We make linear-motion equipment and sell it through automation dealers. Their customers want a complete belt-driven gantry robot on four posts, to stack, load and transfer parts in small production cells.

1. We expect to sell 100 a year, built to order. It is a middle-priced product, so cost matters, but not ahead of uptime.
2. It carries 10 kg, tool included.
3. Working travel is at least 600 mm lengthwise, 650 mm across and 550 mm upright. The tool face must come down to 150 mm above the floor or lower.
4. Speed is 1.2 m/s on both level axes and 0.6 m/s upright. It returns to a taught point within 0.1 mm.
5. Everything, moving parts at the ends of their travel included, stays within 1.75 m lengthwise, 1.9 m across and 2.2 m high.
6. With the tool raised, a conveyor 750 mm wide and 550 mm high must run through lengthwise.
7. The robot weighs no more than 110 kg, for a small workshop hoist.
8. The tool face follows ISO 9409-1-50-4-M6. Beside it we need an M5 air port for 4 mm hose and a four-pole M8 socket for 24 V.
9. It bolts to a concrete floor with M12 anchors.
10. Drives, controller and safety relay stand in our own cabinet, fed from one 230 V, 16 A single-phase outlet. Your work ends at plugs on the robot.
11. A limit trip at full speed and payload must do no damage. A power cut must not let the load drop.
12. It works indoors among cardboard dust, in a fenced cell whose door stays locked until the axes stand still.
13. A dealer's fitter must be able to change any one cable in the moving cable runs without replacing the others.

# The design

**What loads the machine**

Weight is the small load: ram and payload hang with about 210 N. Stopping is the large one. I allow 74 kg moving lengthwise, turning parts included, and 35 kg across. At peak drive force, X slows at 1,400 / 74 = 19 m/s² and Y at 850 / 35 = 24 m/s². With the ram down, the payload then pushes sideways with 190 or 240 N, far below its guides. That lever settles the layout.

**Two beams with the ram between them**

One cross beam with the ram on its face is cheaper. At an X stop the payload acts 0.73 m below the beam's guide rods, so it twists the beam with 190 × 0.73 = 139 Nm. On one slim module the rods are 54 mm apart, which gives 2.6 kN on each. Two beams 295 mm apart turn the same moment into 0.47 kN a beam. I take two, joined by an 80 mm square saddle beam.

For the upright axis, a fixed profile with a travelling carriage would keep the motor still. But a profile that reaches the low pick point would always stand in the conveyor's way. So the carriage is fixed to the saddle, and profile, belt and motor travel.

**Rail length and post height**

The X rail is 1,260 mm: 775 mm between stops, 295 mm beam spacing, 150 mm of carriage, and 40 mm for bumpers and buffers. Posts of 650 mm put the rail's underside 673 mm above the floor. The lowest fixed thing across the conveyor's way is then a shaft coupling, at 694 mm.

**One module in two sizes**

All five modules share one construction. An aluminium extrusion holds a hardened 10 mm rod in each flank, and a carriage runs on four grooved rollers. Recirculating ball rails are stiffer, but they need machined seats and dislike dust. Here the extrusion's lips are rolled shut on the rods. Oiled felt wipes them, and two eccentric studs take up each carriage's play. The X module is 80 mm wide; Y and Z, which carry less, are 60 mm.

A steel-corded belt, 30 mm wide, runs in a groove on top and returns inside the profile. Its 30-tooth pulleys give 150 mm a turn.

**One motor for two rails**

A motor on each X rail would need no cross shaft. But the in-line X drive stands 418 mm out from its housing. A second one outside the near rail would make the robot 2.06 m across, against 1.9 m allowed, and would add a servo drive. So one motor drives both rails through a 16 × 2 mm stainless tube with clamp couplings.

The price is wind-up. With the saddle at the near end, I allow two thirds of the peak force on the near rail: 930 × 0.0239 = 22 Nm in the tube. Over 928 mm free length that twists it 0.06 rad, about 1.4 mm at the near belt, and the couplings' jaws add to that. It springs back when the force goes, except for what friction on the near rail holds: 66 N there leaves 0.1 mm. Settling time has to be tested.

**Motors and reductions**

A pulley radius of 23.9 mm and about 5% loss give:

- X: 2.39 Nm × 5 gives 475 N; 3,000 rpm allows 1.5 m/s.
- Y: 2.39 Nm × 3 gives 285 N; 2.5 m/s.
- Z: 1.27 Nm × 10 gives 500 N against 210 N of weight; 0.75 m/s.

X and Z have bought planetary gearheads. Y needs only 3:1, so a toothed-belt stage does it and folds the motor back over the bridge. An in-line unit would stick out some 390 mm behind it. The motor sits on a sliding plate that tensions the stage belt.

The Z motor's brake holds 2.5 Nm × 10 / 0.0239 m = 1,050 N, five times the hanging weight.

**Letting two parallel rails agree**

Two rails are never exactly parallel. Adapters and saddle plates therefore sit on dowels in slots with 2 mm of float across the rails. The fitter runs the bridge along, lets it find its span, and then tightens it. Each post head has 0.6 mm of play, taken up by set screws.

**Where an overrun ends**

Each limit sensor leaves room to react and to brake. X needs ½ × 74 × 1.2² / 1,400 = 38 mm to brake and has 54 mm. Y needs 30 mm and has at least 51. Z needs 7 mm and has at least 13. Limits 18 mm nearer the stops would leave X 36 mm, so that its last 2 mm fell in the polyurethane bumpers, and Y as little as 33 mm, which is less than 3 ms of reaction time. The bumpers strike anvils on the end housings. At one end of Y and of Z something else would touch first, so dowelled end stops stand there.

**Making 100 a year**

Three extrusions make the posts, saddle beam and rails: about 300 m of post section, 250 m of wide rail and 330 m of slim rail a year. Most mounting becomes slot nuts instead of drilled holes; whether that repays the dies, quotes have to show. The 1,000 end housings, in two sizes, are milled from 6061. A die-cast housing would need two tools and still have its bearing seats bored. The plates between the modules are milled with pockets for lightness. Feet, trays and brackets are laser-cut, and folded where needed. Shafts are turned from 42CrMo4 and ground at the bearing seats. Only the buffers, also 1,000 a year, are moulded.

**Cables that can be changed singly**

Cabinet cables plug into nine keyed sockets in the floor of the X tray, with a union for air beside them. Cables run on through a chain beside the far rail and a second beside the rear beam, both with 63 mm bend radius. Those for the ram then hang in a free loop. Each power, encoder and sensor cable ends in its own socket and plug, so one can be changed alone. The sockets are too big to pull past the other cables, so the bar of each chain link opens at one end. An earth wire links trays, saddle and ram.

**Building and reaching it**

Rods, carriages and housings make up each module on the bench; belts are drawn tight by screws at the carriage. Posts are levelled, X modules laid in their heads, then bridge, saddle and ram lowered on. Each axis gets its drive once it is in place; trays, chains and cables come last. Both link shafts come out with the modules in place, because their couplings part at the jaws.

**Check against the brief**

- Volume and price: processes suit 100 a year; not costed, which has to be done before release.
- Payload 10 kg: met by the drives. The guides are to be tested: a Y stop with the ram down gives 240 N × 0.82 m = 200 Nm on rollers 116 mm apart, with the push itself added up to 910 N along a roller's axis, and an X stop puts 1.4 kN radially on one roller. That is from the payload alone, taken at the tool face. This is the hardest-worked spot. Before release, the ram's own mass and the overhang of gripper and part must be added, and the sum set against the rollers' ratings and the studs' strength.
- Travel: met, 664 × 717 × 612 mm of working travel; tool face down to 102 mm.
- Speed: met. Repeatability: to be tested, with belt stretch, gearhead backlash and shaft wind-up as the risks. If wind-up spoils it, the X link shaft must become thicker, with couplings to suit.
- Envelope: met, about 1.55 m lengthwise, 1.70 m across and 1.96 m high at the stops.
- Conveyor: met, 940 mm between feet and 694 mm high. Above a 550 mm conveyor, the raised tool face leaves 164 mm for gripper and part.
- Mass: met, about 96 kg as drawn, against a first estimate of 84 kg; to be weighed.
- Tool face, ports and M12 anchors: met, with four M6 on a 50 mm circle, a 31.5 mm recess and a 6 mm dowel hole; an M5 air port and a four-pole M8 socket; four 14 mm holes in each foot.
- Supply: to be tested. The motors are rated at 1.9 kW together, at their shafts; drive losses, power factor and short peaks with all axes accelerating add to the current. The outlet gives 3.7 kVA, and peak forces at full speed alone take 3.4 kW, so the input current over a cycle has to be worked out first.
- Limit trip: to be tested on all axes. X has 54 − 38 = 16 mm over, or 13 ms of reaction time at full speed. Y has at least 51 − 30 = 21 mm over, or 17 ms, and Z at least 6 mm, or 10 ms. Should the measured reaction time be longer, the limits must switch earlier still, by 1.2 mm for each millisecond on X and Y and by 0.6 mm on Z. That would come out of the 64, 67 and 62 mm of travel that they have to spare.
- Power cut: the brake holds the load; how far it sinks before the brake grips is to be tested.
- Dust: the shaft bearings and the rollers are sealed; life to be tested. Belts and shafts run open, so the robot relies on the fenced cell.
- Single cable change: met. The chains' bars open, and so do the eyes of the cable clamps and clips, since no plug fits through a closed one.

design.py (build123d, millimetres) builds the pieces and their assembly, and ends with product, the parts list, where each made piece names the folder of its shop programs. Its other words: bodies: what moves as one, the first standing still; joins: how the copies of a body hold; joints: a tree, each at 0 in the pose drawn; stops: copies that meet at the end of a range; loops: pins that close a linkage; couples: gears, screws, belts and cables; cables: drawn only; order: each copy with the way it comes from, and how far; show: about six seconds of the product at work; stands: false if it is held, hung or bolted down; mounted: what a wall, door or bench holds; yearly: how many are made in a year; spec: the ratings, loads, sizes and flows of such a product; drives: what moves each axis; tools: tool points with their payload; tolerances: datums, sizes and fits that matter, by piece. Part 1 of 4:

FILE: design.py
"""Four-post belt-driven gantry robot: two X modules on posts, two Y modules as the bridge, one Z module as the ram."""

import functools
import math
from collections import defaultdict, namedtuple

from build123d import *


# ---------------------------------------------------------------- layout
POST_X, POST_Y = 1040, 1140
X_LENGTH, Y_LENGTH, Z_LENGTH = 1260, 1120, 1040
REAR_BEAM, FRONT_BEAM = -200, 95
RAM_X = (REAR_BEAM + FRONT_BEAM) / 2
SADDLE_Y, RAM_MIDDLE = -40, 720
Y_STOP, Z_STOP = (480, -1), (-350, 1)  # the end stops' faces along their modules, and their flanks

# ---------------------------------------------------------------- posts
FOOT, FOOT_T, ANCHOR, ANCHOR_AT = 200, 8, 14, 72
POST, POST_R, POST_SLOT, POST_LIP, POST_LENGTH, POST_TAP = 80, 4, 20, 2.5, 650, 24
GUSSET_T, GUSSET_R, GUSSET_H, GUSSET_LEG, RIB_LOW, RIB_HIGH = 3, 4, 170, 42, 35, 17
GUSSET_SLOT, GUSSET_SLOT_AT = 45, 139  # a screw in each slot
HEAD_FLOOR, HEAD_WALL, HEAD_H, HEAD_SCREW = 15, 10, 53, 28
HEAD_PLAY, HEAD_SET, HEAD_POCKET = 0.6, 13, (72, 20)  # play and set screws at the far wall, pockets in the floor

# ---------------------------------------------------------------- modules: x along the profile, z up from its base
Size = namedtuple("Size", "base neck shoulder axis rod_y port_y slot_y housing_w housing_h nose_r carriage_l carriage_w roller_x mount bay")
WIDE = Size(80, 60, 45, 49, 34, 30, 15, 80, 80, 6, 194, 164, 74, (46, 50), 53)
SLIM = Size(60, 48, 40, 44, 27, 23.5, 10, 64, 78, 15, 180, 128, 58, (77, 50), 39)
WALL, SLIM_FLANK, PORT_BOSS, ROD_BACK = 1.6, 2, 4.5, 2.5  # the slim profile's flanks take the end stops' dowels
BELT_UP, ROD_UP, PORT_UP, PORT_LOW = 25, 10, 20, 7  # profile top, rods and upper screws above the pulley axis; lower screws above the base
ROD, GROOVE_W, GROOVE_D, PORT_TAP = 10, 37, 9, 14
ROD_LIP, ROD_MOUTH = 1.5, 10.6  # the lips past a rod's middle, and the gap between them as extruded
ROD_SHORT = 1  # the rods end inside the profile, so that the housings seat on the profile alone
SLOT_Z, SLOT_LIP, SLOT_HALF, SLOT_DEPTH = 20, 2, 5.75, 7.5  # T-slots for M5 nuts

PITCH, BELT_W, BELT_T, CORD = 5, 30, 1.6, 0.57
TEETH, PULLEY_W, PULLEY_VOID, PULLEY_VOIDS = 30, 31, 7, 30
GAP, TOOTH_H, TIP_R = 3.2, 2.2, 0.45  # the pulleys' grooves
SHAFT, SHAFT_SEAT, SHAFT_MIDDLE, SHAFT_PLAY = 15, 15.01, 17, 0.02  # bearing seats within k6 beside the thicker middle; the hubs slide on
KEY, KEY_SHORT, KEY_LONG, KEY_DEPTH, KEYWAY_DEPTH = 5, 16, 28, 3, 2.3  # DIN 6885
IDLER_END, LINK_END, BELL_END, MOTOR_END = 29.5, 62, 73, 82  # shaft ends from the belt's middle
BEARING, BEARING_SEAT, BEARING_W, BEARING_OUT, BEARING_RIM, BEARING_LEAD = 28, 27.98, 7, 26.5, 1.5, 0.3  # flanged 6902 in an N7 seat
CLIP_T, CLIP_GROOVE, CLIP_ROOT = 1, 1.1, 14.3  # DIN 471

# End housings: x outward from the profile's end
PULLEY_AT, SEAT_AT, NOSE_AT, NOSE_UP, NOSE_DOWN, NOTCH_R = 40, 52, 84, 7, 9, 5
POCKET_R, POCKET_W, POCKET_CORNER, CELLAR_WALL, CELLAR_R = 28, 33, 6, 3, 4.2
PILOT, PILOT_LENGTH, SIDE_HOLES, SIDE_TAP = 32, 4, (21, 9), 10  # face for caps, drives and tools
CAP, CAP_T, CAP_BORE, CAP_JACK = 36, 1.2, 26, 4
PLUG_L, PLUG_W, PLUG_T, PLUG_EYE, PLUG_EYES = 32, 11, 3, 3, 18
PLUG_SUNK, PLUG_GRIP, WINDOW_L, WINDOW_W, WINDOW_DEPTH = 2, 0.6, 26, 5, 12  # a window onto the belt
BUFFER_L, BUFFER_W, BUFFER_T, BUFFER_LIP, BUFFER_DROP, BUFFER_SCREW = 22, 46, 8, 5, 4, (12, 12)
ANVIL_L, ANVIL_W, ANVIL_H, ANVIL_PLAY = 19, 41, 6, 0.25  # a block of the housing inside the buffer

# Carriages
CARRIAGE_UP, CARRIAGE_GAP, CHEEK_DOWN, BRIDGE_L, CARRIAGE_R = 21, 1.5, 9.5, 150, 7
ROLLER, ROLLER_W, ROLLER_BORE, ROLLER_OUT, ROLLER_POCKET = 30, 14, 10, 18, 33
STUD, STUD_HEAD, STUD_HEAD_T, STUD_THREAD, STUD_END, ECCENTRIC, NUT_UP, NUT_POCKET = 8, 14, 2, 19, 32.5, 0.8, 23, 20  # heights from the rods
STUD_KEY, STUD_KEY_DEPTH, STUD_PILOT, STUD_PILOT_DEPTH = 5.05, 5, 5.2, 6.5  # socket for a 5 mm hexagon key
CLAMP_L, CLAMP_W, CLAMP_T, CLAMP_LEG, CLAMP_FLOOR, CLAMP_AT, CLAMP_SQUEEZE = 45, 64, 9, 2, 6, 47.5, 0.2
TOOTH, TOOTH_DEPTH = 3.6, 2.25  # the clamps' grooves, for HTD 5M teeth of 3.05 x 2.06 with their root radii
CLAMP_WALL, CLAMP_SLOT, CLAMP_SLOT_R, DRAW_Y, GRIP_Y = 20, 95, 4.2, 19.75, 27  # draw screws along the belt, grip screws across it
GRIP_AT, GRIP_TRAVEL, GRIP_SUNK = 49, 7, 6  # the grip screws' slots
WIPER_L, WIPER_T, WIPER_R, WIPER_BACK, WIPER_SQUEEZE = 20, 10, 3.2, 19, 0.8
OIL_HOLE, OIL_MOUTH, OIL_UP = 3, 6, 3
COVER_L, COVER_W, COVER_T, COVER_Y, COVER_SCREWS, COVER_SCREW_Y, COVER_TAP = 192, 38, 2.5, 61, (-86, -27, 27, 86), 71, 8.5
COVER_SEAT, LAND, LAND_GAP = 3, (60, 56), 0.5  # each cover lies round a land that carries the adapter
FLAG_W, FLAG_T, FLAG_SHORT, FLAG_LONG, FLAG_SCREW = 24, 2, (-35, 35), (-96, 156), (7, 18)
BAY_IN, BAY_WALL, BAY_ROOF, BAY_R, DECK_POCKETS, DECK_W, DECK_DEPTH = 14, 2.5, 10, 6.5, ((0, 38), (42, 22), (-47, 32)), 26, 17
DOWEL, DOWEL_PRESS, DOWEL_SLIP, DOWEL_AT, DOWEL_DEPTH, DOWEL_OUT = 6, 5.98, 6.02, 25, 10, 6
DOWEL_SLOT, FLOAT = 6.05, 2  # slots across the rails let bridge and saddle find their span before they are screwed tight

# Bumpers and end stops, where something else would strike before a carriage reaches its buffer
BUMPED = {"X": (-1, 1), "Y": (-1,), "Z": (1,)}  # the carriages' ends that have a bumper
BUMPER_W, BUMPER_H, BUMPER_L, BUMPER_UP, BUMPER_FOOT, BUMPER_SCREW, BUMPER_TAP = 30, 12, 20, 2, 5, 8, 8.5
BUMPER_SUNK = 10  # into the carriage's +x end
STOP_L, STOP_SIDES, STOP_T, STOP_HORN, STOP_RELIEF, STOP_SCREWS = 64, (-8, 19), 25, (30, 16, 45), (20, 3), (7, 57)
STOP_DOWEL, STOP_DOWEL_HOLE = 13, 6.1  # two dowels stand in the profile's flank, above the slot
PAD, PAD_L, PAD_STUD, PAD_TAP, PAD_AT = 20, 25, 12, 13.5, (0, 35, 15)  # the end stop's round bumper

# Plates between the modules
ADAPTER_L, ADAPTER_OUT, ADAPTER_IN, ADAPTER_T, ADAPTER_SCREWS, ADAPTER_SINK = 128, 56, 88, 12, (30, 75), 8
PLATE_L, PLATE_W, PLATE_T, PLATE_SCREW = 170, 124, 15, 35
SADDLE_LENGTH, BEAM_CAP_T = 434, 3
TOOL_FLANGE, TOOL_T, TOOL_CIRCLE, TOOL_RECESS = 63, 12, 50, (31.5, 6)  # recess, dowel hole and four M6 of ISO 9409-1-50-4-M6
TOOL_FACE, TOOL_ARM_BACK, TOOL_ARM_W, TOOL_ARM_T, TOOL_ARM_R = 58, 29, 36, 13, 4.2  # the face below the pulley's axis; the arm on the housing
TOOL_EAR, TOOL_PORTS, TOOL_PORT_OUT, FITTING_BACK = (48.5, 16), (27.5, 41), 5.5, 15  # ports for air and for the tool's lead
LINK_SHAFT, LINK_WALL, LINK_GAP, LINK_IN = 16, 2, 2, 29
POCKET_FLOOR = 4  # left in the plates' pockets

# ---------------------------------------------------------------- drives
Motor = namedtuple("Motor", "size relief flange frame cover pilot circle screw shaft shaft_l")
BIG_MOTOR = Motor(100, 17, 16, 92, 52, 95, 115, 8, 19, 40)
SMALL_MOTOR = Motor(80, 13.5, 8, 127, 50, 70, 90, 5, 14, 35)
MOTOR_SEAM, MOTOR_EDGE, MOTOR_GROOVE, MOTOR_PIPS, LEAD_BOSS = (5, 0.8), 1.5, (3, 1.5, 7), (85, 114), (18, 4)
Gearhead = namedtuple("Gearhead", "size flange barrel barrel_l adapter pilot circle screw shaft shaft_l key ring ratio motor access")
X_GEAR = Gearhead(115, 18, 108, 83, 53, 80, 130, 8, 25, 55, 8, 88, 5, BIG_MOTOR, -1)
Z_GEAR = Gearhead(80, 16, 76, 67, 32, 60, 90, 5, 20, 36, 6, 63, 10, SMALL_MOTOR, 1)
REGISTER, HUB_WALLS = 3, 20  # length of the motors' and gearheads' pilots; the input hub over the motor's shaft
Coupling = namedtuple("Coupling", "d length bore key")
LINK_COUPLING, X_COUPLING, Z_COUPLING = Coupling(56, 64, LINK_SHAFT, 0), Coupling(50, 66, X_GEAR.shaft, X_GEAR.key), Coupling(40, 56, Z_GEAR.shaft, Z_GEAR.key)
FRAME_W, FRAME_H, FRAME_IN, FRAME_BAR, FRAME_BAR_T, FRAME_OUT, FRAME_SCREWS = 76, 120, 10, 80, 12, 14, (-25, 0, 25)
SHAFT_HOLE, FRAME_TAP, FRAME_DOWEL = 22, 13, 12.5
FRAME_RELIEF = (20, 53, 4.2, (-38, 21.5))  # room for the X carriage while its bumper gives
BELL, BELL_BORE, BELL_LENGTH, BELL_FLOOR, BELL_FLANGE, BELL_EAR, BELL_WINDOW = 66, 56, 83, 8, 14, 8, (41, 14, 40.5)
CASE_W, CASE_TOP, CASE_BOSS, CASE_STEP, CASE_FLOOR, CASE_H, CASE_R = 87, 152, 16, 36, 22, 53, 6
CASE_ROOMS, CASE_WINDOW, NOTCH_W, NOTCH_FLOOR, NOTCH_PITCH, SLIDE_AT, SLIDE = (40.5, 20), (30, 16), 13, 31, 22, 38, 2
CASE_COVER_T, CASE_COVER_NECK, PANE_SEAT, PANE_T, PANE_PLAY = 1.5, 29, (34, 20), 1.5, 0.6
WHEEL_TEETH, PINION_TEETH, WHEEL_W, WHEEL_AT, CENTRES, STAGE_BELT_W = 48, 16, 18, 24, 104.4, 15  # for a belt of 75 teeth
MOTOR_PLATE, MOTOR_PLATE_T = 88, 10

# ---------------------------------------------------------------- chains, trays and sensors
LINK_PITCH, LINK_W, LINK_H, LINK_INSIDE, LINK_FOOT, CHAIN_R, LINK_BEND, LINK_SCREW = 46, 70, 24, 56, 1, 63, 44, 14
Chain = namedtuple("Chain", "links start end out")  # fixed and moving pin along the run; the chain's middle from the profile's flank
X_CHAIN, Y_CHAIN = Chain(21, -130, 150, 90), Chain(26, -426, 160, 71)
SHEET_T, SHEET_R, TRAY_UP, TRAY_DOWN, TRAY_LIP, TRAY_SIDE, TRAY_WINDOW = 3, 3, 13, 20, 12, 42, (90, 44, 6)  # trays
TRAY_TAB, TRAY_INNER, TRAY_LEDGE = 70, 30, 22  # the floor hangs on tabs, and ends as a ledge under the chain's inner side
Tray = namedtuple("Tray", "chain floor ledge tabs windows")
X_TRAY = Tray(X_CHAIN, (-355, 372), (372, 600), (-269, 0, 220, 435), range(-25, 330, 110))
Y_TRAY = Tray(Y_CHAIN, (-345, 548), (-515, -345), (-310, -40, 230, 500), range(-265, 330, 114))
WAY_FLOOR, WAY_END, WAY_W, WAY_LEG, WAY_SCREW, WAY_SPACER, WAY_TAP = (-262, 85), 163, 73, 26, 15, 15, 14  # the bridge's tray
WAY_SCREWS, WAY_CLAMPS, WAY_LUG, WAY_MOUNT = (143, 155), (-20, -155), -208, -232
BRACKET_BACK, BRACKET_FOLD, BRACKET_DOWN, BRACKET_TIP, BRACKET_END, BRACKET_SHELF, BRACKET_LIP = 32, 55.5, 30, 56, 135, (-14, 61), 13
CHAIN_PLATE_T, CHAIN_PLATE_IN, CHAIN_PLATE_SCREW = 4, 62, 30
SENSOR, SENSOR_LENGTH, SENSOR_GAP, SENSOR_CLAMP, SENSOR_SCREW = 12, 38, 1, (42, 20, 17), 14
SENSOR_OUT, SENSOR_SLIT, SCREW_SEAT = 8.5, 1, 13  # heights above the profile's flank
HUB, HUB_SCREW, HUB_PORTS, HUB_TRUNK, TRUNK_PLUG = (100, 18, 20), 42, (-27, -9, 9, 27), 11, 40  # sensor distributors
LEAD, LEAD_UNDER, LEAD_DEEP, LEAD_LANE, PLUG_TAIL = 3, 7, 5.5, 1.55, 15  # leads cross under a profile's base and lie in its slots
LUG_T, LOCK_WASHER_T, MOUNT_T, MOUNT_EYE, TIE_UP, CLIP_UP, CABLE_CLAMP_T = 1.5, 0.6, 2, (12, 18), 8, 5, 2
LOOP_SIDES, LOOP_FOOT, LOOP_BACK, LOOP_H, LOOP_OUT, LOOP_SCREWS, LOOP_DROP = (-23, 18), 10, 14, 53, 34, (-15, 6), 325  # brackets of the Z loop, and its straight legs

# Diameter and lane of the cables that lie side by side all the way to the ram, and of those that end on bridge and frame
RIBBON = {"earth": (4, -12.5), "air": (4, -7), "Z trunk": (5, -2), "Z encoder": (6, 4), "Z power": (7, 11)}
LANES = RIBBON | {"Y trunk": (5, -18.5), "Y power": (7, 19), "Y encoder": (6, 26.5), "X trunk": (5, -18.5), "X power": (8, -18.5), "X encoder": (6, 26.5)}
RIBBON_IN_X, RIBBON_IN_Y = -4.5, -9  # the ribbon's middle in each chain
SOCKET_ROWS = (("Y trunk", "Z power"), ("air", "Y encoder"), ("X trunk", "Z encoder"), ("Y power", "X power"), ("Z trunk", "X encoder"))
SOCKET, SOCKET_HOLE, SOCKET_BACK, SOCKET_FRONT, SOCKET_FIRST, SOCKET_PITCH = 16, 16.3, 22, 14, -230, 26  # M16 x 1.5 panel sockets in the X tray's floor
X_LUG, Y_LUG, Y_MOUNT = -180, 490, 535  # along the trays
X_TRUNK_OUT, X_TRUNK_CLIPS = 47, (-56, -205)  # the X trunk is clipped to the tray's floor beside the chain

# ---------------------------------------------------------------- screws: all screws and nuts go in with medium thread-locker
THREAD = {3: 0.5, 4: 0.7, 5: 0.8, 6: 1, 8: 1.25}
CORE = {3: 2.5, 4: 3.3, 5: 4.2, 6: 5, 8: 6.8}
CLEAR = {3: 3.4, 4: 4.5, 5: 5.5, 6: 6.6, 8: 9}
SUNK = {5: (9.5, 5.5), 6: (11, 6.5), 8: (14.5, 9)}  # counterbores: diameter, depth
CAP_HEAD, BUTTON_HEAD, CONE_HEAD = {3: 5.5, 4: 7, 5: 8.5, 6: 10, 8: 13}, {4: (7.6, 2.2), 5: (9.5, 2.75), 8: (14, 4.4)}, {3: 6.72, 8: 17.92}
KEY_SIZE = {3: 2.5, 4: 3, 5: 4, 6: 5, 8: 6}
LEAD_IN = 0.5

UP, DOWN, EAST, WEST, NORTH, SOUTH = (0, 0, 1), (0, 0, -1), (1, 0, 0), (-1, 0, 0), (0, 1, 0), (0, -1, 0)
STANDING = (Align.CENTER, Align.CENTER, Align.MIN)
BOTH = (1, -1)


# ================================================================ features
def aim(point, along):
    return Plane(origin=point, z_dir=along).location


def four(x, y, z):
    return [(i * x, j * y, z) for i in BOTH for j in BOTH]


def on_circle(d, z):
    """Four holes on the diagonals of a square flange."""
    return four(d / math.sqrt(8), d / math.sqrt(8), z)


def block(x, y, z, mode=Mode.ADD):
    with Locations((sum(x) / 2, sum(y) / 2, sum(z) / 2)):
        Box(abs(x[1] - x[0]), abs(y[1] - y[0]), abs(z[1] - z[0]), mode=mode)


def boss(d, z0, z1, mode=Mode.ADD):
    with Locations((0, 0, min(z0, z1))):
        Cylinder(d / 2, abs(z1 - z0), align=STANDING, mode=mode)


def drill(points, along, d, depth, mode=Mode.SUBTRACT):
    with Locations(*[aim(p, along) for p in points]):
        Cylinder(d / 2, depth, align=STANDING, mode=mode)


def countersink(points, along, d, small):
    with Locations(*[aim(p, along) for p in points]):
        Cone(d / 2, small / 2, (d - small) / 2, align=STANDING, mode=Mode.SUBTRACT)


def seat(point, along, d, depth, lead_in=LEAD_IN):
    """A bore with its lead-in."""
    drill([point], along, d, depth)
    countersink([point], along, d + 2 * lead_in, d - 2 * lead_in)


def tap(points, along, m, depth):
    drill(points, along, CORE[m], depth + 2.5 * THREAD[m])
    drill(points, along, m, depth)


def counterbore(points, along, m, through, depth=None):
    drill(points, along, CLEAR[m], through)
    drill(points, along, SUNK[m][0], depth or SUNK[m][1])


def slots(points, travel, d, z0, z1, turn=0):
    """Slotted holes along x, unless turned."""
    with BuildSketch(Plane.XY.offset(z0), mode=Mode.PRIVATE) as holes:
        with Locations(*[p[:2] for p in points]):
            SlotCenterToCenter(travel, d, rotation=turn)
    extrude(holes.sketch, z1 - z0, dir=UP, mode=Mode.SUBTRACT)


def slab(w, h, r, z0, z1, at=(0, 0)):
    """A rectangle with round corners, from z0 to z1."""
    with BuildPart(mode=Mode.PRIVATE) as body:
        with BuildSketch(Plane.XY.offset(z0)):
            with Locations(at):
                RectangleRounded(w, h, r)
        extrude(amount=z1 - z0)
    return body.part


def hollow(pockets, z0, z1):
    """Pockets are (length, width, corner radius, centre)."""
    for length, width, radius, centre in pockets:
        add(slab(length, width, radius, z0, z1, centre), mode=Mode.SUBTRACT)


def outline(points, radius=0):
    """A corner's third number is a radius of its own."""
    with BuildSketch(mode=Mode.PRIVATE) as shape:
        with BuildLine():
            Polyline(*[p[:2] for p in points], close=True)
        make_face()
        for x, y, *own in points:
            if r := (*own, radius)[0]:
                fillet(shape.vertices().sort_by_distance((x, y, 0))[0], r)
    face = shape.sketch.face()
    return Sketch([face if face.normal_at().Z > 0 else -face])


def mirrored(half):
    return half + [(-a, *rest) for a, *rest in reversed(half)]


def folded(middle, t, r):
    """The section of a sheet bent along this middle line."""
    with BuildSketch(mode=Mode.PRIVATE) as section:
        with BuildLine():
            FilletPolyline(*middle, radius=r + t / 2)
        trace(line_width=t)
    return section.sketch


def turned(profile):
    """A body of revolution about z from (radius, z) points."""
    with BuildPart(mode=Mode.PRIVATE) as body:
        revolve(Plane.XZ * outline(profile), Axis.Z)
    return body.part


# ================================================================ posts
@functools.cache
def post_section():
    """Light 80 x 80 profile with two 8 mm slots a face and four M8 cores."""
    half = POST / 2
    slot = mirrored([(4.1, half + 1), (4.1, half - POST_LIP), (10, half - POST_LIP), (10, half - 8.5), (4.5, half - 14)])
    arm = mirrored([(13.9, 17.4), (13.9, 25), (10 - WALL, 30.7), (10 - WALL, half - WALL)])
    room = [tuple(Vector(p).rotate(Axis.Z, a))[:2] for a in (0, 90, 180, 270) for p in arm]
    with BuildSketch(mode=Mode.PRIVATE) as section:
        RectangleRounded(POST, POST, POST_R)
        for angle in (0, 90, 180, 270):
            for side in BOTH:
                add(Rot(0, 0, angle) * Pos(side * POST_SLOT, 0) * outline(slot, 0.5), mode=Mode.SUBTRACT)
        add(outline(room, 1), mode=Mode.SUBTRACT)
        with Locations(*four(half - 5, half - 5, 0)):
            RectangleRounded(10 - 2 * WALL, 10 - 2 * WALL, 2.2, mode=Mode.SUBTRACT)
        with Locations(*four(POST_SLOT, POST_SLOT, 0)):
            Circle(CORE[8] / 2, mode=Mode.SUBTRACT)
    return section.sketch


def make_post():
    with BuildPart() as post:
        extrude(post_section(), POST_LENGTH, dir=UP)
        drill(four(POST_SLOT, POST_SLOT, 0), UP, 8, POST_TAP)
        drill(four(POST_SLOT, POST_SLOT, POST_LENGTH), DOWN, 8, POST_TAP)
    return post.part


def make_saddle_beam():
    with BuildPart() as beam:
        extrude(post_section(), SADDLE_LENGTH, dir=UP)
    return beam.part


def make_foot():
    with BuildPart() as foot:
        add(slab(FOOT, FOOT, 2, 0, FOOT_T))
        drill(four(ANCHOR_AT, ANCHOR_AT, 0), UP, ANCHOR, FOOT_T)
        drill(four(POST_SLOT, POST_SLOT, 0), UP, CLEAR[8], FOOT_T)
        countersink(four(POST_SLOT, POST_SLOT, 0), UP, CONE_HEAD[8], CLEAR[8])
    return foot.part


def make_gusset():
    """Wraps the post's outer corner; each leg ends in a tapered rib."""
    face, leg = POST / 2 + GUSSET_T, GUSSET_LEG - GUSSET_T / 2
    middle = face - GUSSET_T / 2
    slope = outline([(face + RIB_LOW, 0), (face + RIB_LOW + 1, 0), (face + RIB_LOW + 1, GUSSET_H), (face + RIB_HIGH, GUSSET_H)])
    with BuildPart() as gusset:
        extrude(folded([(face + RIB_LOW, -leg), (middle, -leg), (middle, middle), (-leg, middle), (-leg, face + RIB_LOW)], GUSSET_T, GUSSET_R), GUSSET_H, dir=UP)
        for plane in (Plane.XZ, Plane.YZ):
            extrude(plane * slope, POST, both=True, mode=Mode.SUBTRACT)
        with BuildSketch(Plane.YZ.offset(middle), Plane.XZ.offset(-middle)):
            with Locations(*[(side * POST_SLOT, GUSSET_SLOT_AT) for side in BOTH]):
                SlotOverall(GUSSET_SLOT, CLEAR[8], rotation=90)
        extrude(amount=GUSSET_T, both=True, mode=Mode.SUBTRACT)
    return gusset.part


HEAD_W = WIDE.base + 2 * HEAD_WALL
HEAD_CHANNEL = (-WIDE.base / 2, WIDE.base / 2 + HEAD_PLAY)
HEAD_SIDE_SCREWS = [(i * HEAD_SCREW, -HEAD_W / 2, HEAD_FLOOR + SLOT_Z) for i in BOTH]
HEAD_SET_SCREWS = [(i * HEAD_SCREW, HEAD_W / 2, HEAD_FLOOR + HEAD_SET) for i in BOTH]
HEAD_POCKETS = [(*size, BAY_R, (0, 0)) for size in (HEAD_POCKET, HEAD_POCKET[::-1])]


def make_post_head():
    """Two screws draw the rail against the near wall; two set screws in the far wall take up the play."""
    with BuildPart() as head:
        add(slab(POST, HEAD_W, 2, 0, HEAD_H))
        chamfer(head.faces().sort_by(Axis.Z)[-1].edges(), 1)
        block((-POST, POST), HEAD_CHANNEL, (HEAD_FLOOR, HEAD_H), Mode.SUBTRACT)
        chamfer([e for e in head.edges().filter_by(Axis.X).group_by(Axis.Z)[-1] if abs(e.center().Y) < HEAD_CHANNEL[1] + 1], 1)
        hollow(HEAD_POCKETS, POCKET_FLOOR, HEAD_FLOOR)
        counterbore(four(POST_SLOT, POST_SLOT, HEAD_FLOOR), DOWN, 8, HEAD_FLOOR)
        counterbore(HEAD_SIDE_SCREWS, NORTH, 5, HEAD_WALL, 5)
        drill(HEAD_SET_SCREWS, SOUTH, 6, HEAD_WALL)
    return head.part


# ================================================================ modules
def top(s):
    return s.axis + BELT_UP


def rod_z(s):
    return s.axis + ROD_UP


def deck(s):
    """The carriage's mounting face."""
    return top(s) + CARRIAGE_UP


def cheek(s):
    """The inner face of the carriage's cheeks."""
    return s.housing_w / 2 + CARRIAGE_GAP


def ports(s, x):
    return [(x, side * s.port_y, z) for side in BOTH for z in (PORT_LOW, s.axis + PORT_UP)]


@functools.cache
def rail_section(s, shut=True):
    """Belt groove on top, a rod in each flank, four 6 mm slots; the belt returns in the lower chamber.
    The rods' seats are extruded open, and their lips are rolled shut on the rods."""
    base, neck, head, groove = s.base / 2, s.neck / 2, s.rod_y + ROD_LIP, GROOVE_W / 2
    skin = mirrored([(base, 0), (base, s.shoulder), (neck, s.shoulder + 2), (neck, rod_z(s) - 8), (head, rod_z(s) - 7), (head, top(s)), (groove, top(s)), (groove, top(s) - GROOVE_D)])
    slot = outline(mirrored([(3.1, -1), (3.1, SLOT_LIP), (SLOT_HALF, SLOT_LIP), (SLOT_HALF, SLOT_DEPTH)]), 0.4)
    rim, back, core, web = SLOT_HALF + WALL, SLOT_DEPTH + WALL, s.rod_y - ROD / 2 - ROD_BACK, s.shoulder + 2
    side_wall = SLIM_FLANK if s is SLIM else WALL
    lower = mirrored([(s.slot_y - rim, WALL), (s.slot_y - rim, back), (s.port_y - PORT_BOSS - 1, back), (base - back, SLOT_Z - rim), (base - back, SLOT_Z + rim),
                      (base - side_wall, SLOT_Z + rim), (base - side_wall, s.shoulder - 1.4), (neck - 1, web - WALL)])
    floor, ear = top(s) - GROOVE_D - WALL, s.port_y - PORT_BOSS
    upper = [(neck - WALL, web), (neck - WALL, rod_z(s) - 7), (core, rod_z(s) - 4), (core, floor)]
    corners = []
    if s is WIDE:
        upper += [(ear, floor + 2), (ear, top(s) - WALL), (groove + WALL, top(s) - WALL), (groove + WALL, floor)]
        corners = [[(side * y, z) for y, z in ((s.port_y + PORT_BOSS, WALL), (base - WALL, WALL), (base - WALL, SLOT_Z - rim), (s.port_y + PORT_BOSS, SLOT_Z - rim))] for side in BOTH]
    with BuildSketch(mode=Mode.PRIVATE) as section:
        add(outline(skin, 0.8))
        for side in BOTH:
            add(Pos(side * s.slot_y, 0) * slot, mode=Mode.SUBTRACT)
            add(Pos(side * base, SLOT_Z) * Rot(0, 0, side * 90) * slot, mode=Mode.SUBTRACT)
        for room in (lower, mirrored(upper), *corners):
            add(outline(room, 1), mode=Mode.SUBTRACT)
        with Locations(*[(side * s.rod_y, rod_z(s)) for side in BOTH]):
            Circle(ROD / 2, mode=Mode.SUBTRACT)
        if not shut:
            mouth = outline(mirrored([(ROD / 2, 0), (ROD_MOUTH / 2, ROD_LIP)]))
            for side in BOTH:
                add(Pos(side * s.rod_y, rod_z(s)) * Rot(0, 0, -side * 90) * mouth, mode=Mode.SUBTRACT)
        with Locations(*[p[1:] for p in ports(s, 0)]):
            Circle(CORE[5] / 2, mode=Mode.SUBTRACT)
    return section.sketch


def stop_dowel_holes(s, stop):
    face, side = stop
    return [(face - side * x, side * s.base / 2, SLOT_Z + STOP_DOWEL) for x in STOP_SCREWS]


def profile(s, length, stop=None, shut=True):
    with BuildPart() as rail:
        extrude(Plane.YZ * rail_section(s, shut), length / 2, both=True)
        for end in BOTH:
            drill(ports(s, end * length / 2), (-end, 0, 0), 5, PORT_TAP)
        if stop:
            drill(stop_dowel_holes(s, stop), (0, -stop[1], 0), STOP_DOWEL_HOLE, DOWEL_OUT)
    return rail.part


def make_x_profile():
    return profile(WIDE, X_LENGTH)


def make_y_profile():
    return profile(SLIM, Y_LENGTH, Y_STOP)


def make_z_profile():
    return profile(SLIM, Z_LENGTH, Z_STOP)


def bar(d, length):
    with BuildPart() as rod:
        Cylinder(d / 2, length)
    return rod.part


def make_x_rod():
    return bar(ROD, X_LENGTH - ROD_SHORT)


def make_y_rod():
    return bar(ROD, Y_LENGTH - ROD_SHORT)


def make_z_rod():
    return bar(ROD, Z_LENGTH - ROD_SHORT)


def link_length(s, span):
    return span - s.housing_w - 2 * (LINK_GAP + LINK_COUPLING.length - LINK_IN)


def link_shaft(length):
    with BuildPart() as tube:
        Cylinder(LINK_SHAFT / 2, length)
        Cylinder(LINK_SHAFT / 2 - LINK_WALL, length, mode=Mode.SUBTRACT)
    return tube.part


def make_x_link_shaft():
    return link_shaft(link_length(WIDE, POST_Y))


def make_y_link_shaft():
    return link_shaft(link_length(SLIM, FRONT_BEAM - REAR_BEAM))


# ---------------------------------------------------------------- end housings
def housing_outline(s):
    with BuildSketch(mode=Mode.PRIVATE) as side:
        add(outline([(0, 0), (SEAT_AT, 0), (NOSE_AT, s.axis - NOSE_DOWN), (NOSE_AT, s.axis + NOSE_UP), (SEAT_AT, s.housing_h), (0, s.housing_h)]))
        fillet(side.vertices().group_by(Axis.X)[-1], s.nose_r)
    return side.sketch


def nose_plane(s):
    """On the nose's upper slope, x across the housing."""
    rise, run = s.housing_h - s.axis - NOSE_UP, NOSE_AT - SEAT_AT
    return Plane(origin=(SEAT_AT + 0.45 * run, 0, s.housing_h - 0.45 * rise), x_dir=NORTH, z_dir=(rise, 0, run))


def notches(s):
    """Room for the four screw heads, seen along the profile: centre, width, height."""
    return [((y + math.copysign(15, y), z + math.copysign(15, z - s.axis)), 30 + 2 * NOTCH_R, 30 + 2 * NOTCH_R) for _, y, z in ports(s, 0)]


def side_holes(s, side):
    return [(PULLEY_AT + x, side * s.housing_w / 2, s.axis + z) for x, z, _ in four(*SIDE_HOLES, 0)]


def buffer_holes(s):
    return [(BUFFER_SCREW[0], side * BUFFER_SCREW[1], s.housing_h + ANVIL_H) for side in BOTH]


def cellar(s):
    # A pocket under the pulley's room, between the lower screws
    height = s.axis - POCKET_R - 2 * CELLAR_WALL
    return 2 * (s.port_y - CELLAR_WALL) - CLEAR[5], height, CELLAR_R, (0, CELLAR_WALL + height / 2)


def housing(s):
    with BuildPart(mode=Mode.PRIVATE) as pocket:
        with BuildSketch(Plane.XZ):
            with Locations((0, s.axis)):
                SlotCenterToCenter(2 * PULLEY_AT, 2 * POCKET_R)
        extrude(amount=POCKET_W / 2, both=True)
        fillet(pocket.edges().filter_by(Axis.Y, reverse=True), POCKET_CORNER)
    with BuildPart() as body:
        extrude(Plane.XZ * housing_outline(s), s.housing_w / 2, both=True)
        add(slab(ANVIL_L, ANVIL_W, 2, s.housing_h, s.housing_h + ANVIL_H, (ANVIL_L / 2, 0)))
        add(pocket.part, mode=Mode.SUBTRACT)
        with BuildSketch(Plane.YZ):
            with Locations(cellar(s)[3]):
                RectangleRounded(*cellar(s)[:3])
        extrude(amount=PULLEY_AT, mode=Mode.SUBTRACT)
        with BuildSketch(Plane.YZ.offset(SEAT_AT)):
            for centre, w, h in notches(s):
                with Locations(centre):
                    RectangleRounded(w, h, NOTCH_R)
        extrude(amount=NOSE_AT, mode=Mode.SUBTRACT)
        drill(ports(s, 0), EAST, CLEAR[5], SEAT_AT)
        for side in BOTH:
            seat((PULLEY_AT, side * (BEARING_OUT - BEARING_RIM), s.axis), (0, -side, 0), BEARING_SEAT, BEARING_OUT, BEARING_LEAD)
            seat((PULLEY_AT, side * s.housing_w / 2, s.axis), (0, -side, 0), PILOT, s.housing_w / 2 - BEARING_OUT + BEARING_RIM)
            tap(side_holes(s, side), (0, -side, 0), 5, SIDE_TAP)
        drill(buffer_holes(s), DOWN, 3, s.housing_h + ANVIL_H - s.axis - POCKET_R + 1)
        for length, width, depth in ((PLUG_L, PLUG_W, PLUG_SUNK), (WINDOW_L, WINDOW_W, WINDOW_DEPTH)):
            with BuildSketch(nose_plane(s)):
                SlotOverall(length, width)
            extrude(amount=-depth, mode=Mode.SUBTRACT)
    return body.part


def make_wide_housing():
    return housing(WIDE)


def make_slim_housing():
    return housing(SLIM)


def plug_outline():
    with BuildSketch(mode=Mode.PRIVATE) as shape:
        SlotOverall(PLUG_L + PLUG_GRIP, PLUG_W + PLUG_GRIP)
        with GridLocations(PLUG_EYES, 0, 2, 1):
            Circle(PLUG_EYE / 2, mode=Mode.SUBTRACT)
    return shape.sketch


def make_inspection_plug():
    with BuildPart() as plug:
        extrude(plug_outline(), PLUG_T, dir=UP)
    return plug.part


def make_buffer():
    """A cap over the housing's anvil; its lip lies before the anvil's face, where a carriage's bumper meets it."""
    holes = [(BUFFER_SCREW[0], side * BUFFER_SCREW[1], BUFFER_T) for side in BOTH]
    with BuildPart() as buffer:
        with BuildSketch():
            with Locations(((BUFFER_L - BUFFER_LIP) / 2, 0)):
                RectangleRounded(BUFFER_L + BUFFER_LIP, BUFFER_W, 2)
        extrude(amount=BUFFER_T, taper=2)
        with BuildSketch():
            with Locations((-(BUFFER_LIP + ANVIL_PLAY) / 2, 0)):
                RectangleRounded(BUFFER_LIP - ANVIL_PLAY, BUFFER_W, 2)
        extrude(amount=-BUFFER_DROP, taper=2)
        with BuildSketch():
            with Locations((ANVIL_L / 2, 0)):
                RectangleRounded(ANVIL_L + 2 * ANVIL_PLAY, ANVIL_W + 2 * ANVIL_PLAY, 2)
        extrude(amount=ANVIL_H, taper=2, mode=Mode.SUBTRACT)
        drill(holes, DOWN, CLEAR[3], BUFFER_T)
        countersink(holes, DOWN, CONE_HEAD[3], CLEAR[3])
    return buffer.part


CAP_SPIGOT, CAP_FLOOR, CAP_GRIP = 5, 2, PILOT + 0.04


def make_bearing_cap():
    """A screw in its middle bears on the shaft's end and jacks it out."""
    with BuildPart() as cap:
        add(turned([(0, CAP_T), (CAP / 2, CAP_T), (CAP / 2, 0), (CAP_GRIP / 2, 0), (CAP_GRIP / 2, LEAD_IN - CAP_SPIGOT), (CAP_GRIP / 2 - LEAD_IN, -CAP_SPIGOT), (CAP_BORE / 2, -CAP_SPIGOT), (CAP_BORE / 2, -CAP_FLOOR), (0, -CAP_FLOOR)]))
        boss(CAP_JACK, -CAP_FLOOR, CAP_T, Mode.SUBTRACT)
    return cap.part


# ---------------------------------------------------------------- pulleys and shafts
def tip_radius(teeth):
    return round(teeth * PITCH / math.tau - CORD, 2)


@functools.cache
def toothed(teeth):
    """HTD 5M: round grooves, rounded tips."""
    with BuildSketch(mode=Mode.PRIVATE) as wheel:
        Circle(tip_radius(teeth))
        with PolarLocations(tip_radius(teeth) - TOOTH_H + GAP / 2, teeth):
            Circle(GAP / 2, mode=Mode.SUBTRACT)
        fillet(wheel.vertices(), TIP_R)
    return wheel.sketch


def pulley_section():
    with BuildSketch(mode=Mode.PRIVATE) as section:
        add(toothed(TEETH))
        with Locations(*on_circle(PULLEY_VOIDS, 0)):
            Circle(PULLEY_VOID / 2, mode=Mode.SUBTRACT)
    return section.sketch


def make_pulley():
    """A key carries the torque; a set screw square to it takes up the play."""
    with BuildPart() as pulley:
        extrude(pulley_section(), PULLEY_W / 2, both=True)
        for side in BOTH:
            seat((0, 0, side * PULLEY_W / 2), (0, 0, -side), SHAFT_MIDDLE, PULLEY_W)
        block((0, SHAFT_MIDDLE / 2 + KEYWAY_DEPTH), (-KEY / 2, KEY / 2), (-PULLEY_W, PULLEY_W), Mode.SUBTRACT)
        drill([(0, 0, 0)], NORTH, 5, PULLEY_W)
    return pulley.part


def keyways(low, high):
    """Middle, length and shaft diameter of each keyway: in each end that leaves the housing, and then under the pulley too."""
    keys = {end: KEY_LONG if abs(end) > LINK_END else KEY_SHORT for end in (low, high) if abs(end) > IDLER_END}
    ends = [(math.copysign(abs(end) - 2 - length / 2, end), length, SHAFT) for end, length in keys.items()]
    return ends and [(0, KEY_LONG, SHAFT_MIDDLE), *ends]


SHOULDER = BEARING_OUT - BEARING_W


def shaft(low, high):
    with BuildPart() as body:
        boss(SHAFT - SHAFT_PLAY, low, high)
        chamfer(body.edges().filter_by(GeomType.CIRCLE), LEAD_IN)
        boss(SHAFT_SEAT, -BEARING_OUT, BEARING_OUT)
        boss(SHAFT_MIDDLE - SHAFT_PLAY, -SHOULDER, SHOULDER)
        for side in BOTH:
            boss(SHAFT, side * BEARING_OUT, side * (BEARING_OUT + CLIP_GROOVE), Mode.SUBTRACT)
            boss(CLIP_ROOT, side * BEARING_OUT, side * (BEARING_OUT + CLIP_GROOVE))
        for z, length, d in keyways(low, high):
            with BuildSketch(Plane.XZ.offset(KEY_DEPTH - d / 2)):
                with Locations((0, z)):
                    SlotOverall(length, KEY, rotation=90)
            extrude(amount=-KEY, mode=Mode.SUBTRACT)
    return body.part


SHAFT_ENDS = {"Idler shaft": (-IDLER_END, IDLER_END), "Stub shaft": (-IDLER_END, LINK_END), "Drive shaft": (-IDLER_END, BELL_END), "Through shaft": (-LINK_END, MOTOR_END)}


def make_idler_shaft():
    return shaft(*SHAFT_ENDS["Idler shaft"])


def make_stub_shaft():
    return shaft(*SHAFT_ENDS["Stub shaft"])


def make_drive_shaft():
    return shaft(*SHAFT_ENDS["Drive shaft"])


def make_through_shaft():
    return shaft(*SHAFT_ENDS["Through shaft"])


# ---------------------------------------------------------------- carriages
def rollers(s):
    return four(s.roller_x, s.rod_y + ROLLER_OUT, rod_z(s))


def stud_holes(s, z):
    """The studs on the -y side are eccentric."""
    return [(x + ECCENTRIC * (y < 0), y, z) for x, y, _ in rollers(s)]


def flag_holes(s, side):
    return [(i * FLAG_SCREW[0], side * (cheek(s) + FLAG_SCREW[1]), rod_z(s) - CHEEK_DOWN) for i in BOTH]


def cover_holes(z):
    return [(x, side * COVER_SCREW_Y, z) for side in BOTH for x in COVER_SCREWS]


def dowel_holes(z):
    return [(i * DOWEL_AT, 0, z) for i in BOTH]


def clamp_holes(x, y, under=0):
    """A pair of holes along the belt, at the height of the clamps' flanges."""
    return [(x, side * y, under + CLAMP_T / 2) for side in BOTH]


def grip_holes(z):
    return four(GRIP_AT, GRIP_Y, z)


def clamp_slots():
    """Open at both ends of the carriage; the wall between them takes the draw screws."""
    length, width = CLAMP_SLOT - CLAMP_WALL, (CLAMP_W - BELT_W) / 2 + 1
    return [(length, width, CLAMP_SLOT_R, at[:2]) for at in four(CLAMP_WALL + length / 2, (BELT_W + width) / 2, 0)]


def wiper_pockets(s):
    return [(WIPER_L + 0.4, 2 * WIPER_BACK, WIPER_R, (0, side * s.rod_y)) for side in BOTH]


def bays(s):
    # They hollow the cheeks between the rollers
    inner, outer = cheek(s) + BAY_WALL, s.carriage_w / 2 - BAY_WALL
    pockets = [(s.bay - BAY_IN, outer - inner, BAY_R, at[:2]) for at in four((s.bay + BAY_IN) / 2, (outer + inner) / 2, 0)]
    return pockets + [(2 * s.bay, 14.5, BAY_R, (0, side * (outer - 7.25))) for side in BOTH if s is WIDE]


def deck_pockets():
    return [(length, DECK_W, BAY_R, (x, 0)) for x, length in DECK_POCKETS]


def cover_seat():
    """Beside the deck on the +y side, round the land; it runs out round the deck's ends, so that their corners leave no feather edge."""
    end, inner, outer = WIDE.carriage_l / 2 + 10, cheek(WIDE), WIDE.carriage_w / 2 + 10
    run_out = inner - 2 * CARRIAGE_R
    return outline(mirrored([(end, outer), (end, run_out), (BRIDGE_L / 2, run_out), (BRIDGE_L / 2, inner), (LAND[0], inner, BAY_R), LAND]))


BUMPER_RECESS = (2 * BUMPER_SUNK, BUMPER_W + 2 * CARRIAGE_R, CARRIAGE_R, (BRIDGE_L / 2, 0))


def bumper_seat(s, end):
    return end * BRIDGE_L / 2 - BUMPER_SUNK * (end > 0), 0, s.housing_h + BUMPER_UP


def bumper_holes(s, end):
    x, _, z = bumper_seat(s, end)
    return [(x, side * BUMPER_SCREW, z) for side in BOTH]


def oil_hole(s, side):
    """Through the cheek to the felt wiper: its mouth and its length."""
    return (0, side * s.carriage_w / 2, rod_z(s) + OIL_UP), s.carriage_w / 2 - s.rod_y - WIPER_BACK + 1


def carriage(s):
    low, under, inner = rod_z(s) - CHEEK_DOWN, top(s) + CARRIAGE_GAP, cheek(s)
    with BuildPart() as body:
        add(slab(s.carriage_l, s.carriage_w, CARRIAGE_R, low, deck(s)))
        for end in BOTH:
            add(slab(BRIDGE_L, 2 * inner, CARRIAGE_R, low, deck(s), (end * BRIDGE_L, 0)), mode=Mode.SUBTRACT)
        block((-BRIDGE_L, BRIDGE_L), (-inner, inner), (low, under), Mode.SUBTRACT)
        block((-BRIDGE_L / 2, BRIDGE_L / 2), (-BELT_W / 2, BELT_W / 2), (s.axis + tip_radius(TEETH) + BELT_T, under))  # the rib that bears on the belt's back
        hollow(clamp_slots(), low, under + CLAMP_T)
        hollow(wiper_pockets(s), low, rod_z(s) + WIPER_T / 2)
        hollow(bays(s), low, deck(s) - BAY_ROOF)
        hollow(deck_pockets(), deck(s) - DECK_DEPTH, deck(s))
        hollow([BUMPER_RECESS], low, deck(s))
        slots(grip_holes(0), GRIP_TRAVEL, CLEAR[5], under, deck(s))
        slots(grip_holes(0), GRIP_TRAVEL, SUNK[5][0], deck(s) - GRIP_SUNK, deck(s))
        drill([(x, y, low) for x, y, _ in rollers(s)], UP, ROLLER_POCKET, CHEEK_DOWN + ROLLER_W / 2)
        drill(stud_holes(s, low), UP, STUD, deck(s))
        drill(stud_holes(s, rod_z(s) + NUT_UP), UP, NUT_POCKET, deck(s))
        drill(clamp_holes(-CLAMP_AT, DRAW_Y, under), EAST, 5, 2 * CLAMP_AT)
        for end in BOTH:
            tap(bumper_holes(s, end), (-end, 0, 0), 3, BUMPER_TAP)
        tap(flag_holes(s, 1) + flag_holes(s, -1), UP, 4, 8)
        drill(dowel_holes(deck(s)), DOWN, DOWEL_PRESS, DOWEL_DEPTH)
        if s is WIDE:
            slots(four(*s.mount, 0), FLOAT, CLEAR[6], deck(s) - BAY_ROOF, deck(s), 90)
            for turn in (0, 180):
                extrude(Pos(0, 0, deck(s)) * Rot(0, 0, turn) * cover_seat(), COVER_SEAT, dir=DOWN, mode=Mode.SUBTRACT)
            tap(cover_holes(deck(s) - COVER_SEAT), DOWN, 3, COVER_TAP)
        else:
            tap(four(*s.mount, deck(s)), DOWN, 6, 15)
            for side in BOTH:
                mouth, length = oil_hole(s, side)
                drill([mouth], (0, -side, 0), OIL_HOLE, length)
                countersink([mouth], (0, -side, 0), OIL_MOUTH, OIL_HOLE)
    return body.part


def make_wide_carriage():
    return carriage(WIDE)


def make_slim_carriage():
    return carriage(SLIM)


COVER_HOLES = [(x, COVER_SCREW_Y - COVER_Y, COVER_T) for x in COVER_SCREWS]


def cover_outline():
    x, y = LAND[0] + LAND_GAP, LAND[1] + LAND_GAP - COVER_Y
    return outline(mirrored([(COVER_L / 2, COVER_W / 2), (COVER_L / 2, -COVER_W / 2), (x, -COVER_W / 2, BAY_R), (x, y, 1)]), 5)


def make_roller_cover():
    """Covers the studs' nuts; it slides out from under the adapter."""
    with BuildPart() as cover:
        extrude(cover_outline(), COVER_T, dir=UP)
        drill(COVER_HOLES, DOWN, CLEAR[3], COVER_T)
        countersink(COVER_HOLES, DOWN, CONE_HEAD[3], CLEAR[3])
    return cover.part


STUD_PLAY, STUD_SEAT = 0.02, ROLLER_W / 2 - 0.2


def stud(offset):
    """z = 0 is the roller's middle; a key in the head, from below, sets it and holds it while a socket tightens the nut from above."""
    with BuildPart() as body:
        boss(STUD_HEAD, -ROLLER_W / 2 - STUD_HEAD_T, -ROLLER_W / 2)
        boss(ROLLER_BORE - STUD_PLAY, -ROLLER_W / 2, STUD_SEAT)
        with Locations((offset, 0, 0)):
            boss(STUD - STUD_PLAY, STUD_SEAT, STUD_THREAD)
            add(turned([(0, STUD_THREAD), (STUD / 2, STUD_THREAD), (STUD / 2, STUD_END - 0.8), (STUD / 2 - 0.8, STUD_END), (0, STUD_END)]))
        with BuildSketch(Plane.XY.offset(-ROLLER_W / 2 - STUD_HEAD_T)):
            RegularPolygon(STUD_KEY / 2, 6, major_radius=False)
        extrude(amount=STUD_KEY_DEPTH, mode=Mode.SUBTRACT)
        drill([(0, 0, -ROLLER_W / 2 - STUD_HEAD_T)], UP, STUD_PILOT, STUD_PILOT_DEPTH)
    return body.part


def make_plain_stud():
    return stud(0)


def make_eccentric_stud():
    return stud(ECCENTRIC)


CLAMP_LAND, CLAMP_INSIDE = tip_radius(TEETH) - BELT_UP - CARRIAGE_GAP + CLAMP_SQUEEZE, BELT_W / 2 + 0.5
CLAMP_GRIPS = [(0, side * GRIP_Y, CLAMP_T) for side in BOTH]


def clamp_grooves(side):
    return [((k + 0.5) * PITCH - CLAMP_L / 2, side * (CLAMP_INSIDE + CLAMP_LEG), CLAMP_LAND - TOOTH_DEPTH + TOOTH / 2) for k in range(CLAMP_L // PITCH)]


def make_belt_clamp():
    """A hat section whose floor, grooved right across, runs under the belt; z = 0 is the underside of its flanges.
    It takes the belt's end outside the carriage and slides in loose on the profile. Two screws draw the belt tight;
    two more then pull the flanges hard against the carriage, which squeezes the belt's back against the rib."""
    leg = CLAMP_INSIDE + CLAMP_LEG
    section = mirrored([(leg, CLAMP_LAND - CLAMP_FLOOR), (leg, 0), (CLAMP_W / 2, 0), (CLAMP_W / 2, CLAMP_T), (CLAMP_INSIDE, CLAMP_T), (CLAMP_INSIDE, CLAMP_LAND)])
    with BuildPart() as clamp:
        extrude(Plane.YZ * outline(section), CLAMP_L / 2, both=True)
        drill(clamp_grooves(1), SOUTH, TOOTH, 2 * leg)
        drill(clamp_holes(CLAMP_L / 2, DRAW_Y), WEST, CLEAR[5], CLAMP_L)
        drill(CLAMP_GRIPS, DOWN, 5, CLAMP_T)
    return clamp.part


WIPER_W = WIPER_BACK - ROD / 2 + WIPER_SQUEEZE


def make_wiper():
    with BuildPart() as felt:
        add(slab(WIPER_L, WIPER_W, WIPER_R, 0, WIPER_T))
    return felt.part


FLAG_HOLES = [(i * FLAG_SCREW[0], FLAG_SCREW[1] - FLAG_W / 2, 0) for i in BOTH]


def flag(span):
    with BuildPart() as strip:
        add(slab(span[1] - span[0], FLAG_W, 3, 0, FLAG_T, (sum(span) / 2, 0)))
        drill(FLAG_HOLES, UP, CLEAR[4], FLAG_T)
    return strip.part


def make_short_flag():
    return flag(FLAG_SHORT)


def make_long_flag():
    return flag(FLAG_LONG)

STOP_HOLES = [(x, 0, STOP_T) for x in STOP_SCREWS]
STOP_DOWELS = [(x, STOP_DOWEL, 0) for x in STOP_SCREWS]


def stop_outline():
    root, tip, reach = STOP_HORN
    low, high = STOP_SIDES
    return outline([(0, low), (STOP_L, low), (STOP_L, high), (root, high, 8), (tip, reach), (0, reach)], 2)


def make_end_stop():
    """z = 0 is the profile's flank; the horn clears the rod and holds a bumper before the carriage's cheek. Two dowels take the blow."""
    with BuildPart() as stop:
        extrude(stop_outline(), STOP_T, dir=UP)
        block((0, STOP_L), (STOP_RELIEF[0], STOP_HORN[2]), (0, STOP_RELIEF[1]), Mode.SUBTRACT)
        counterbore(STOP_HOLES, DOWN, 5, STOP_T, STOP_T - SCREW_SEAT)
        drill(STOP_DOWELS, UP, DOWEL_PRESS, DOWEL_DEPTH)
        tap([PAD_AT], EAST, 6, PAD_TAP)
    return stop.part


# ---------------------------------------------------------------- plates between the modules
ADAPTER_BEAM_HOLES = [(side * SLIM.slot_y, y, 0) for side in BOTH for y in ADAPTER_SCREWS]
ADAPTER_POCKETS = [(26, 78, BAY_R, (46, 0)), (26, 78, BAY_R, (-46, 0)), (56, 42, BAY_R, (0, -30)), (36, 25, BAY_R, (41, 70.5)), (36, 25, BAY_R, (-41, 70.5))]
PLATE_POCKETS = [(34, 86, BAY_R, (51, 13)), (34, 86, BAY_R, (-51, 13)), (34, 46, BAY_R, (0, 0))]
PLATE_ACCESS = [p for p in stud_holes(SLIM, PLATE_T) if p[1] < 0]  # plugged holes over the eccentric studs' nuts


def carriage_face(thickness):
    """A plate's underside: slots for the carriage's dowels, and ways for a key to the belt clamps' grip screws."""
    slots(dowel_holes(0), FLOAT, DOWEL_SLOT, 0, DOWEL_OUT + 1, 90)
    chamfer(edges(Select.LAST).group_by(Axis.Z)[0], LEAD_IN)
    slots(grip_holes(0), GRIP_TRAVEL, CLEAR[5], 0, thickness)


def make_beam_adapter():
    with BuildPart() as plate:
        add(slab(ADAPTER_L, ADAPTER_IN + ADAPTER_OUT, 3, 0, ADAPTER_T, (0, (ADAPTER_IN - ADAPTER_OUT) / 2)))
        chamfer(plate.edges().group_by(Axis.Z)[-1], 1)
        hollow(ADAPTER_POCKETS, 0, ADAPTER_T - POCKET_FLOOR)
        drill(four(*WIDE.mount, 0), UP, 6, ADAPTER_T)
        countersink(four(*WIDE.mount, ADAPTER_T), DOWN, ADAPTER_SINK, CORE[6])
        counterbore(ADAPTER_BEAM_HOLES, UP, 5, ADAPTER_T, 7)
        carriage_face(ADAPTER_T)
    return plate.part


def make_saddle_plate():
    with BuildPart() as plate:
        add(slab(PLATE_L, PLATE_W, 3, 0, PLATE_T))
        chamfer(plate.edges().group_by(Axis.Z)[-1], 1)
        hollow(PLATE_POCKETS, 0, PLATE_T - POCKET_FLOOR)
        slots(four(*SLIM.mount, 0), FLOAT, CLEAR[6], 0, PLATE_T, 90)
        slots(four(*SLIM.mount, 0), FLOAT, SUNK[6][0], PLATE_T - SUNK[6][1], PLATE_T, 90)
        drill(PLATE_ACCESS, DOWN, NUT_POCKET, PLATE_T)
        counterbore(four(POST_SLOT, PLATE_SCREW, 0), UP, 8, PLATE_T)
        carriage_face(PLATE_T)
    return plate.part


PILOT_PLAY = 0.06


def pilot():
    """The spigot that centres a plate in a housing's side."""
    r = (PILOT - PILOT_PLAY) / 2
    return turned([(0, 0), (r, 0), (r, LEAD_IN - PILOT_LENGTH), (r - LEAD_IN, -PILOT_LENGTH), (0, -PILOT_LENGTH)])


TOOL_AT = Vector(TOOL_FACE, 0, -SLIM.housing_w / 2)
TOOL_DOWEL = TOOL_AT + (0, TOOL_CIRCLE / 2, 0)
TOOL_SCREWS = [TOOL_AT + (0, y, z) for y, z, _ in on_circle(TOOL_CIRCLE, 0)]
AIR_PORT, LEAD_PORT = ((TOOL_FACE, y, TOOL_PORT_OUT) for y in TOOL_PORTS)


def tool_arm_outline():
    root, arm = TOOL_FACE - TOOL_T, TOOL_ARM_W / 2
    return outline([(-TOOL_ARM_BACK, -arm, 6), (root, -arm, TOOL_ARM_R), (root, -TOOL_FLANGE / 2), (TOOL_FACE, -TOOL_FLANGE / 2),
                    (TOOL_FACE, TOOL_EAR[0]), (root, TOOL_EAR[0]), (root, arm, TOOL_ARM_R), (-TOOL_ARM_BACK, arm, 6)])


def tool_flange_outline():
    """Seen from below, on the piece's y and z."""
    r, (ear, width) = TOOL_FLANGE / 2, TOOL_EAR
    return outline([(-r, TOOL_ARM_T), (-r, TOOL_AT.Z - r, 20), (r, TOOL_AT.Z - r, 20), (r, TOOL_ARM_T - width, 8.5), (ear, TOOL_ARM_T - width, 4), (ear, TOOL_ARM_T)])


def make_tool_plate():
    """An angle on the side of the ram's lower housing: x points down, and the flange lies under the nose, on the ram's axis."""
    with BuildPart() as plate:
        extrude(tool_arm_outline(), TOOL_ARM_T, dir=UP)
        extrude(Plane.YZ.offset(TOOL_FACE) * tool_flange_outline(), TOOL_T, dir=WEST)
        add(pilot())
        boss(SHAFT_HOLE, -PILOT_LENGTH, -1, Mode.SUBTRACT)
        counterbore(four(*SIDE_HOLES, TOOL_ARM_T), DOWN, 5, TOOL_ARM_T)
        seat(TOOL_AT, WEST, *TOOL_RECESS)
        drill(TOOL_SCREWS, WEST, 6, TOOL_T)
        drill([TOOL_DOWEL], WEST, DOWEL, TOOL_T)
        drill([AIR_PORT], WEST, 5, TOOL_T)
        drill([LEAD_PORT], WEST, 10, TOOL_T)
    return plate.part


def make_sensor_clamp():
    """z = 0 is the profile's flank; one of its two screws crosses the slit and shuts it on the sensor's barrel."""
    length, width, height = SENSOR_CLAMP
    with BuildPart() as clamp:
        add(slab(length, width, 4, 0, height))
        chamfer(clamp.edges().group_by(Axis.Z)[-1], 1)
        drill([(0, -width / 2, SENSOR_OUT)], NORTH, SENSOR, width)
        block((0, length), (-width, width), (SENSOR_OUT - SENSOR_SLIT / 2, SENSOR_OUT + SENSOR_SLIT / 2), Mode.SUBTRACT)
        counterbore([(i * SENSOR_SCREW, 0, height) for i in BOTH], DOWN, 5, height, height - SCREW_SEAT)
    return clamp.part


# ================================================================ drives
BAR_Y = (FRAME_H - FRAME_BAR_T) / 2
GEAR_SEAT_PLAY = 0.06


def frame_holes(z):
    return [(x, side * BAR_Y, z) for side in BOTH for x in FRAME_SCREWS]


def frame_dowels(z):
    """One in each end of each bar; they carry the pulley shaft's axis on to the gearhead."""
    return [(FRAME_DOWEL, side * BAR_Y, z) for side in BOTH]


def make_frame_plate():
    """The X gear frame's end on the housing."""
    with BuildPart() as plate:
        add(slab(FRAME_W, FRAME_H, 2, 0, FRAME_IN))
        add(pilot())
        boss(SHAFT_HOLE, -PILOT_LENGTH, FRAME_IN, Mode.SUBTRACT)
        counterbore(four(*SIDE_HOLES, FRAME_IN), DOWN, 5, FRAME_IN, 5)
        drill(frame_holes(0), UP, CLEAR[5], FRAME_IN)
        drill(frame_dowels(FRAME_IN), DOWN, DOWEL_SLIP, DOWEL_OUT + 0.5)
        hollow([FRAME_RELIEF], 0, FRAME_IN)
    return plate.part


def make_frame_bar():
    with BuildPart() as plate:
        block((-FRAME_W / 2, FRAME_W / 2), (-FRAME_BAR_T / 2, FRAME_BAR_T / 2), (0, FRAME_BAR))
        for z, along in ((0, UP), (FRAME_BAR, DOWN)):
            tap([(x, 0, z) for x in FRAME_SCREWS], along, 5, FRAME_TAP)
            drill([(FRAME_DOWEL, 0, z)], along, DOWEL_PRESS, DOWEL_DEPTH)
    return plate.part


def make_gearhead_plate():
    with BuildPart() as plate:
        add(slab(X_GEAR.size, FRAME_H, 8, 0, FRAME_OUT))
        seat((0, 0, FRAME_OUT), DOWN, X_GEAR.pilot, FRAME_OUT)
        counterbore(frame_holes(FRAME_OUT), DOWN, 5, FRAME_OUT)
        drill(on_circle(X_GEAR.circle, 0), UP, CLEAR[8], FRAME_OUT)
        drill(frame_dowels(0), UP, DOWEL_SLIP, FRAME_OUT)
    return plate.part


def bell_flange():
    with BuildSketch(mode=Mode.PRIVATE) as flange:
        Circle(Z_GEAR.barrel / 2 - 1)
        for angle in (45, 135):
            SlotCenterToCenter(Z_GEAR.circle, 2 * BELL_EAR, rotation=angle)
        fillet([v for v in flange.vertices() if Vector(v).length < Z_GEAR.barrel / 2], 6.5)
    return flange.sketch
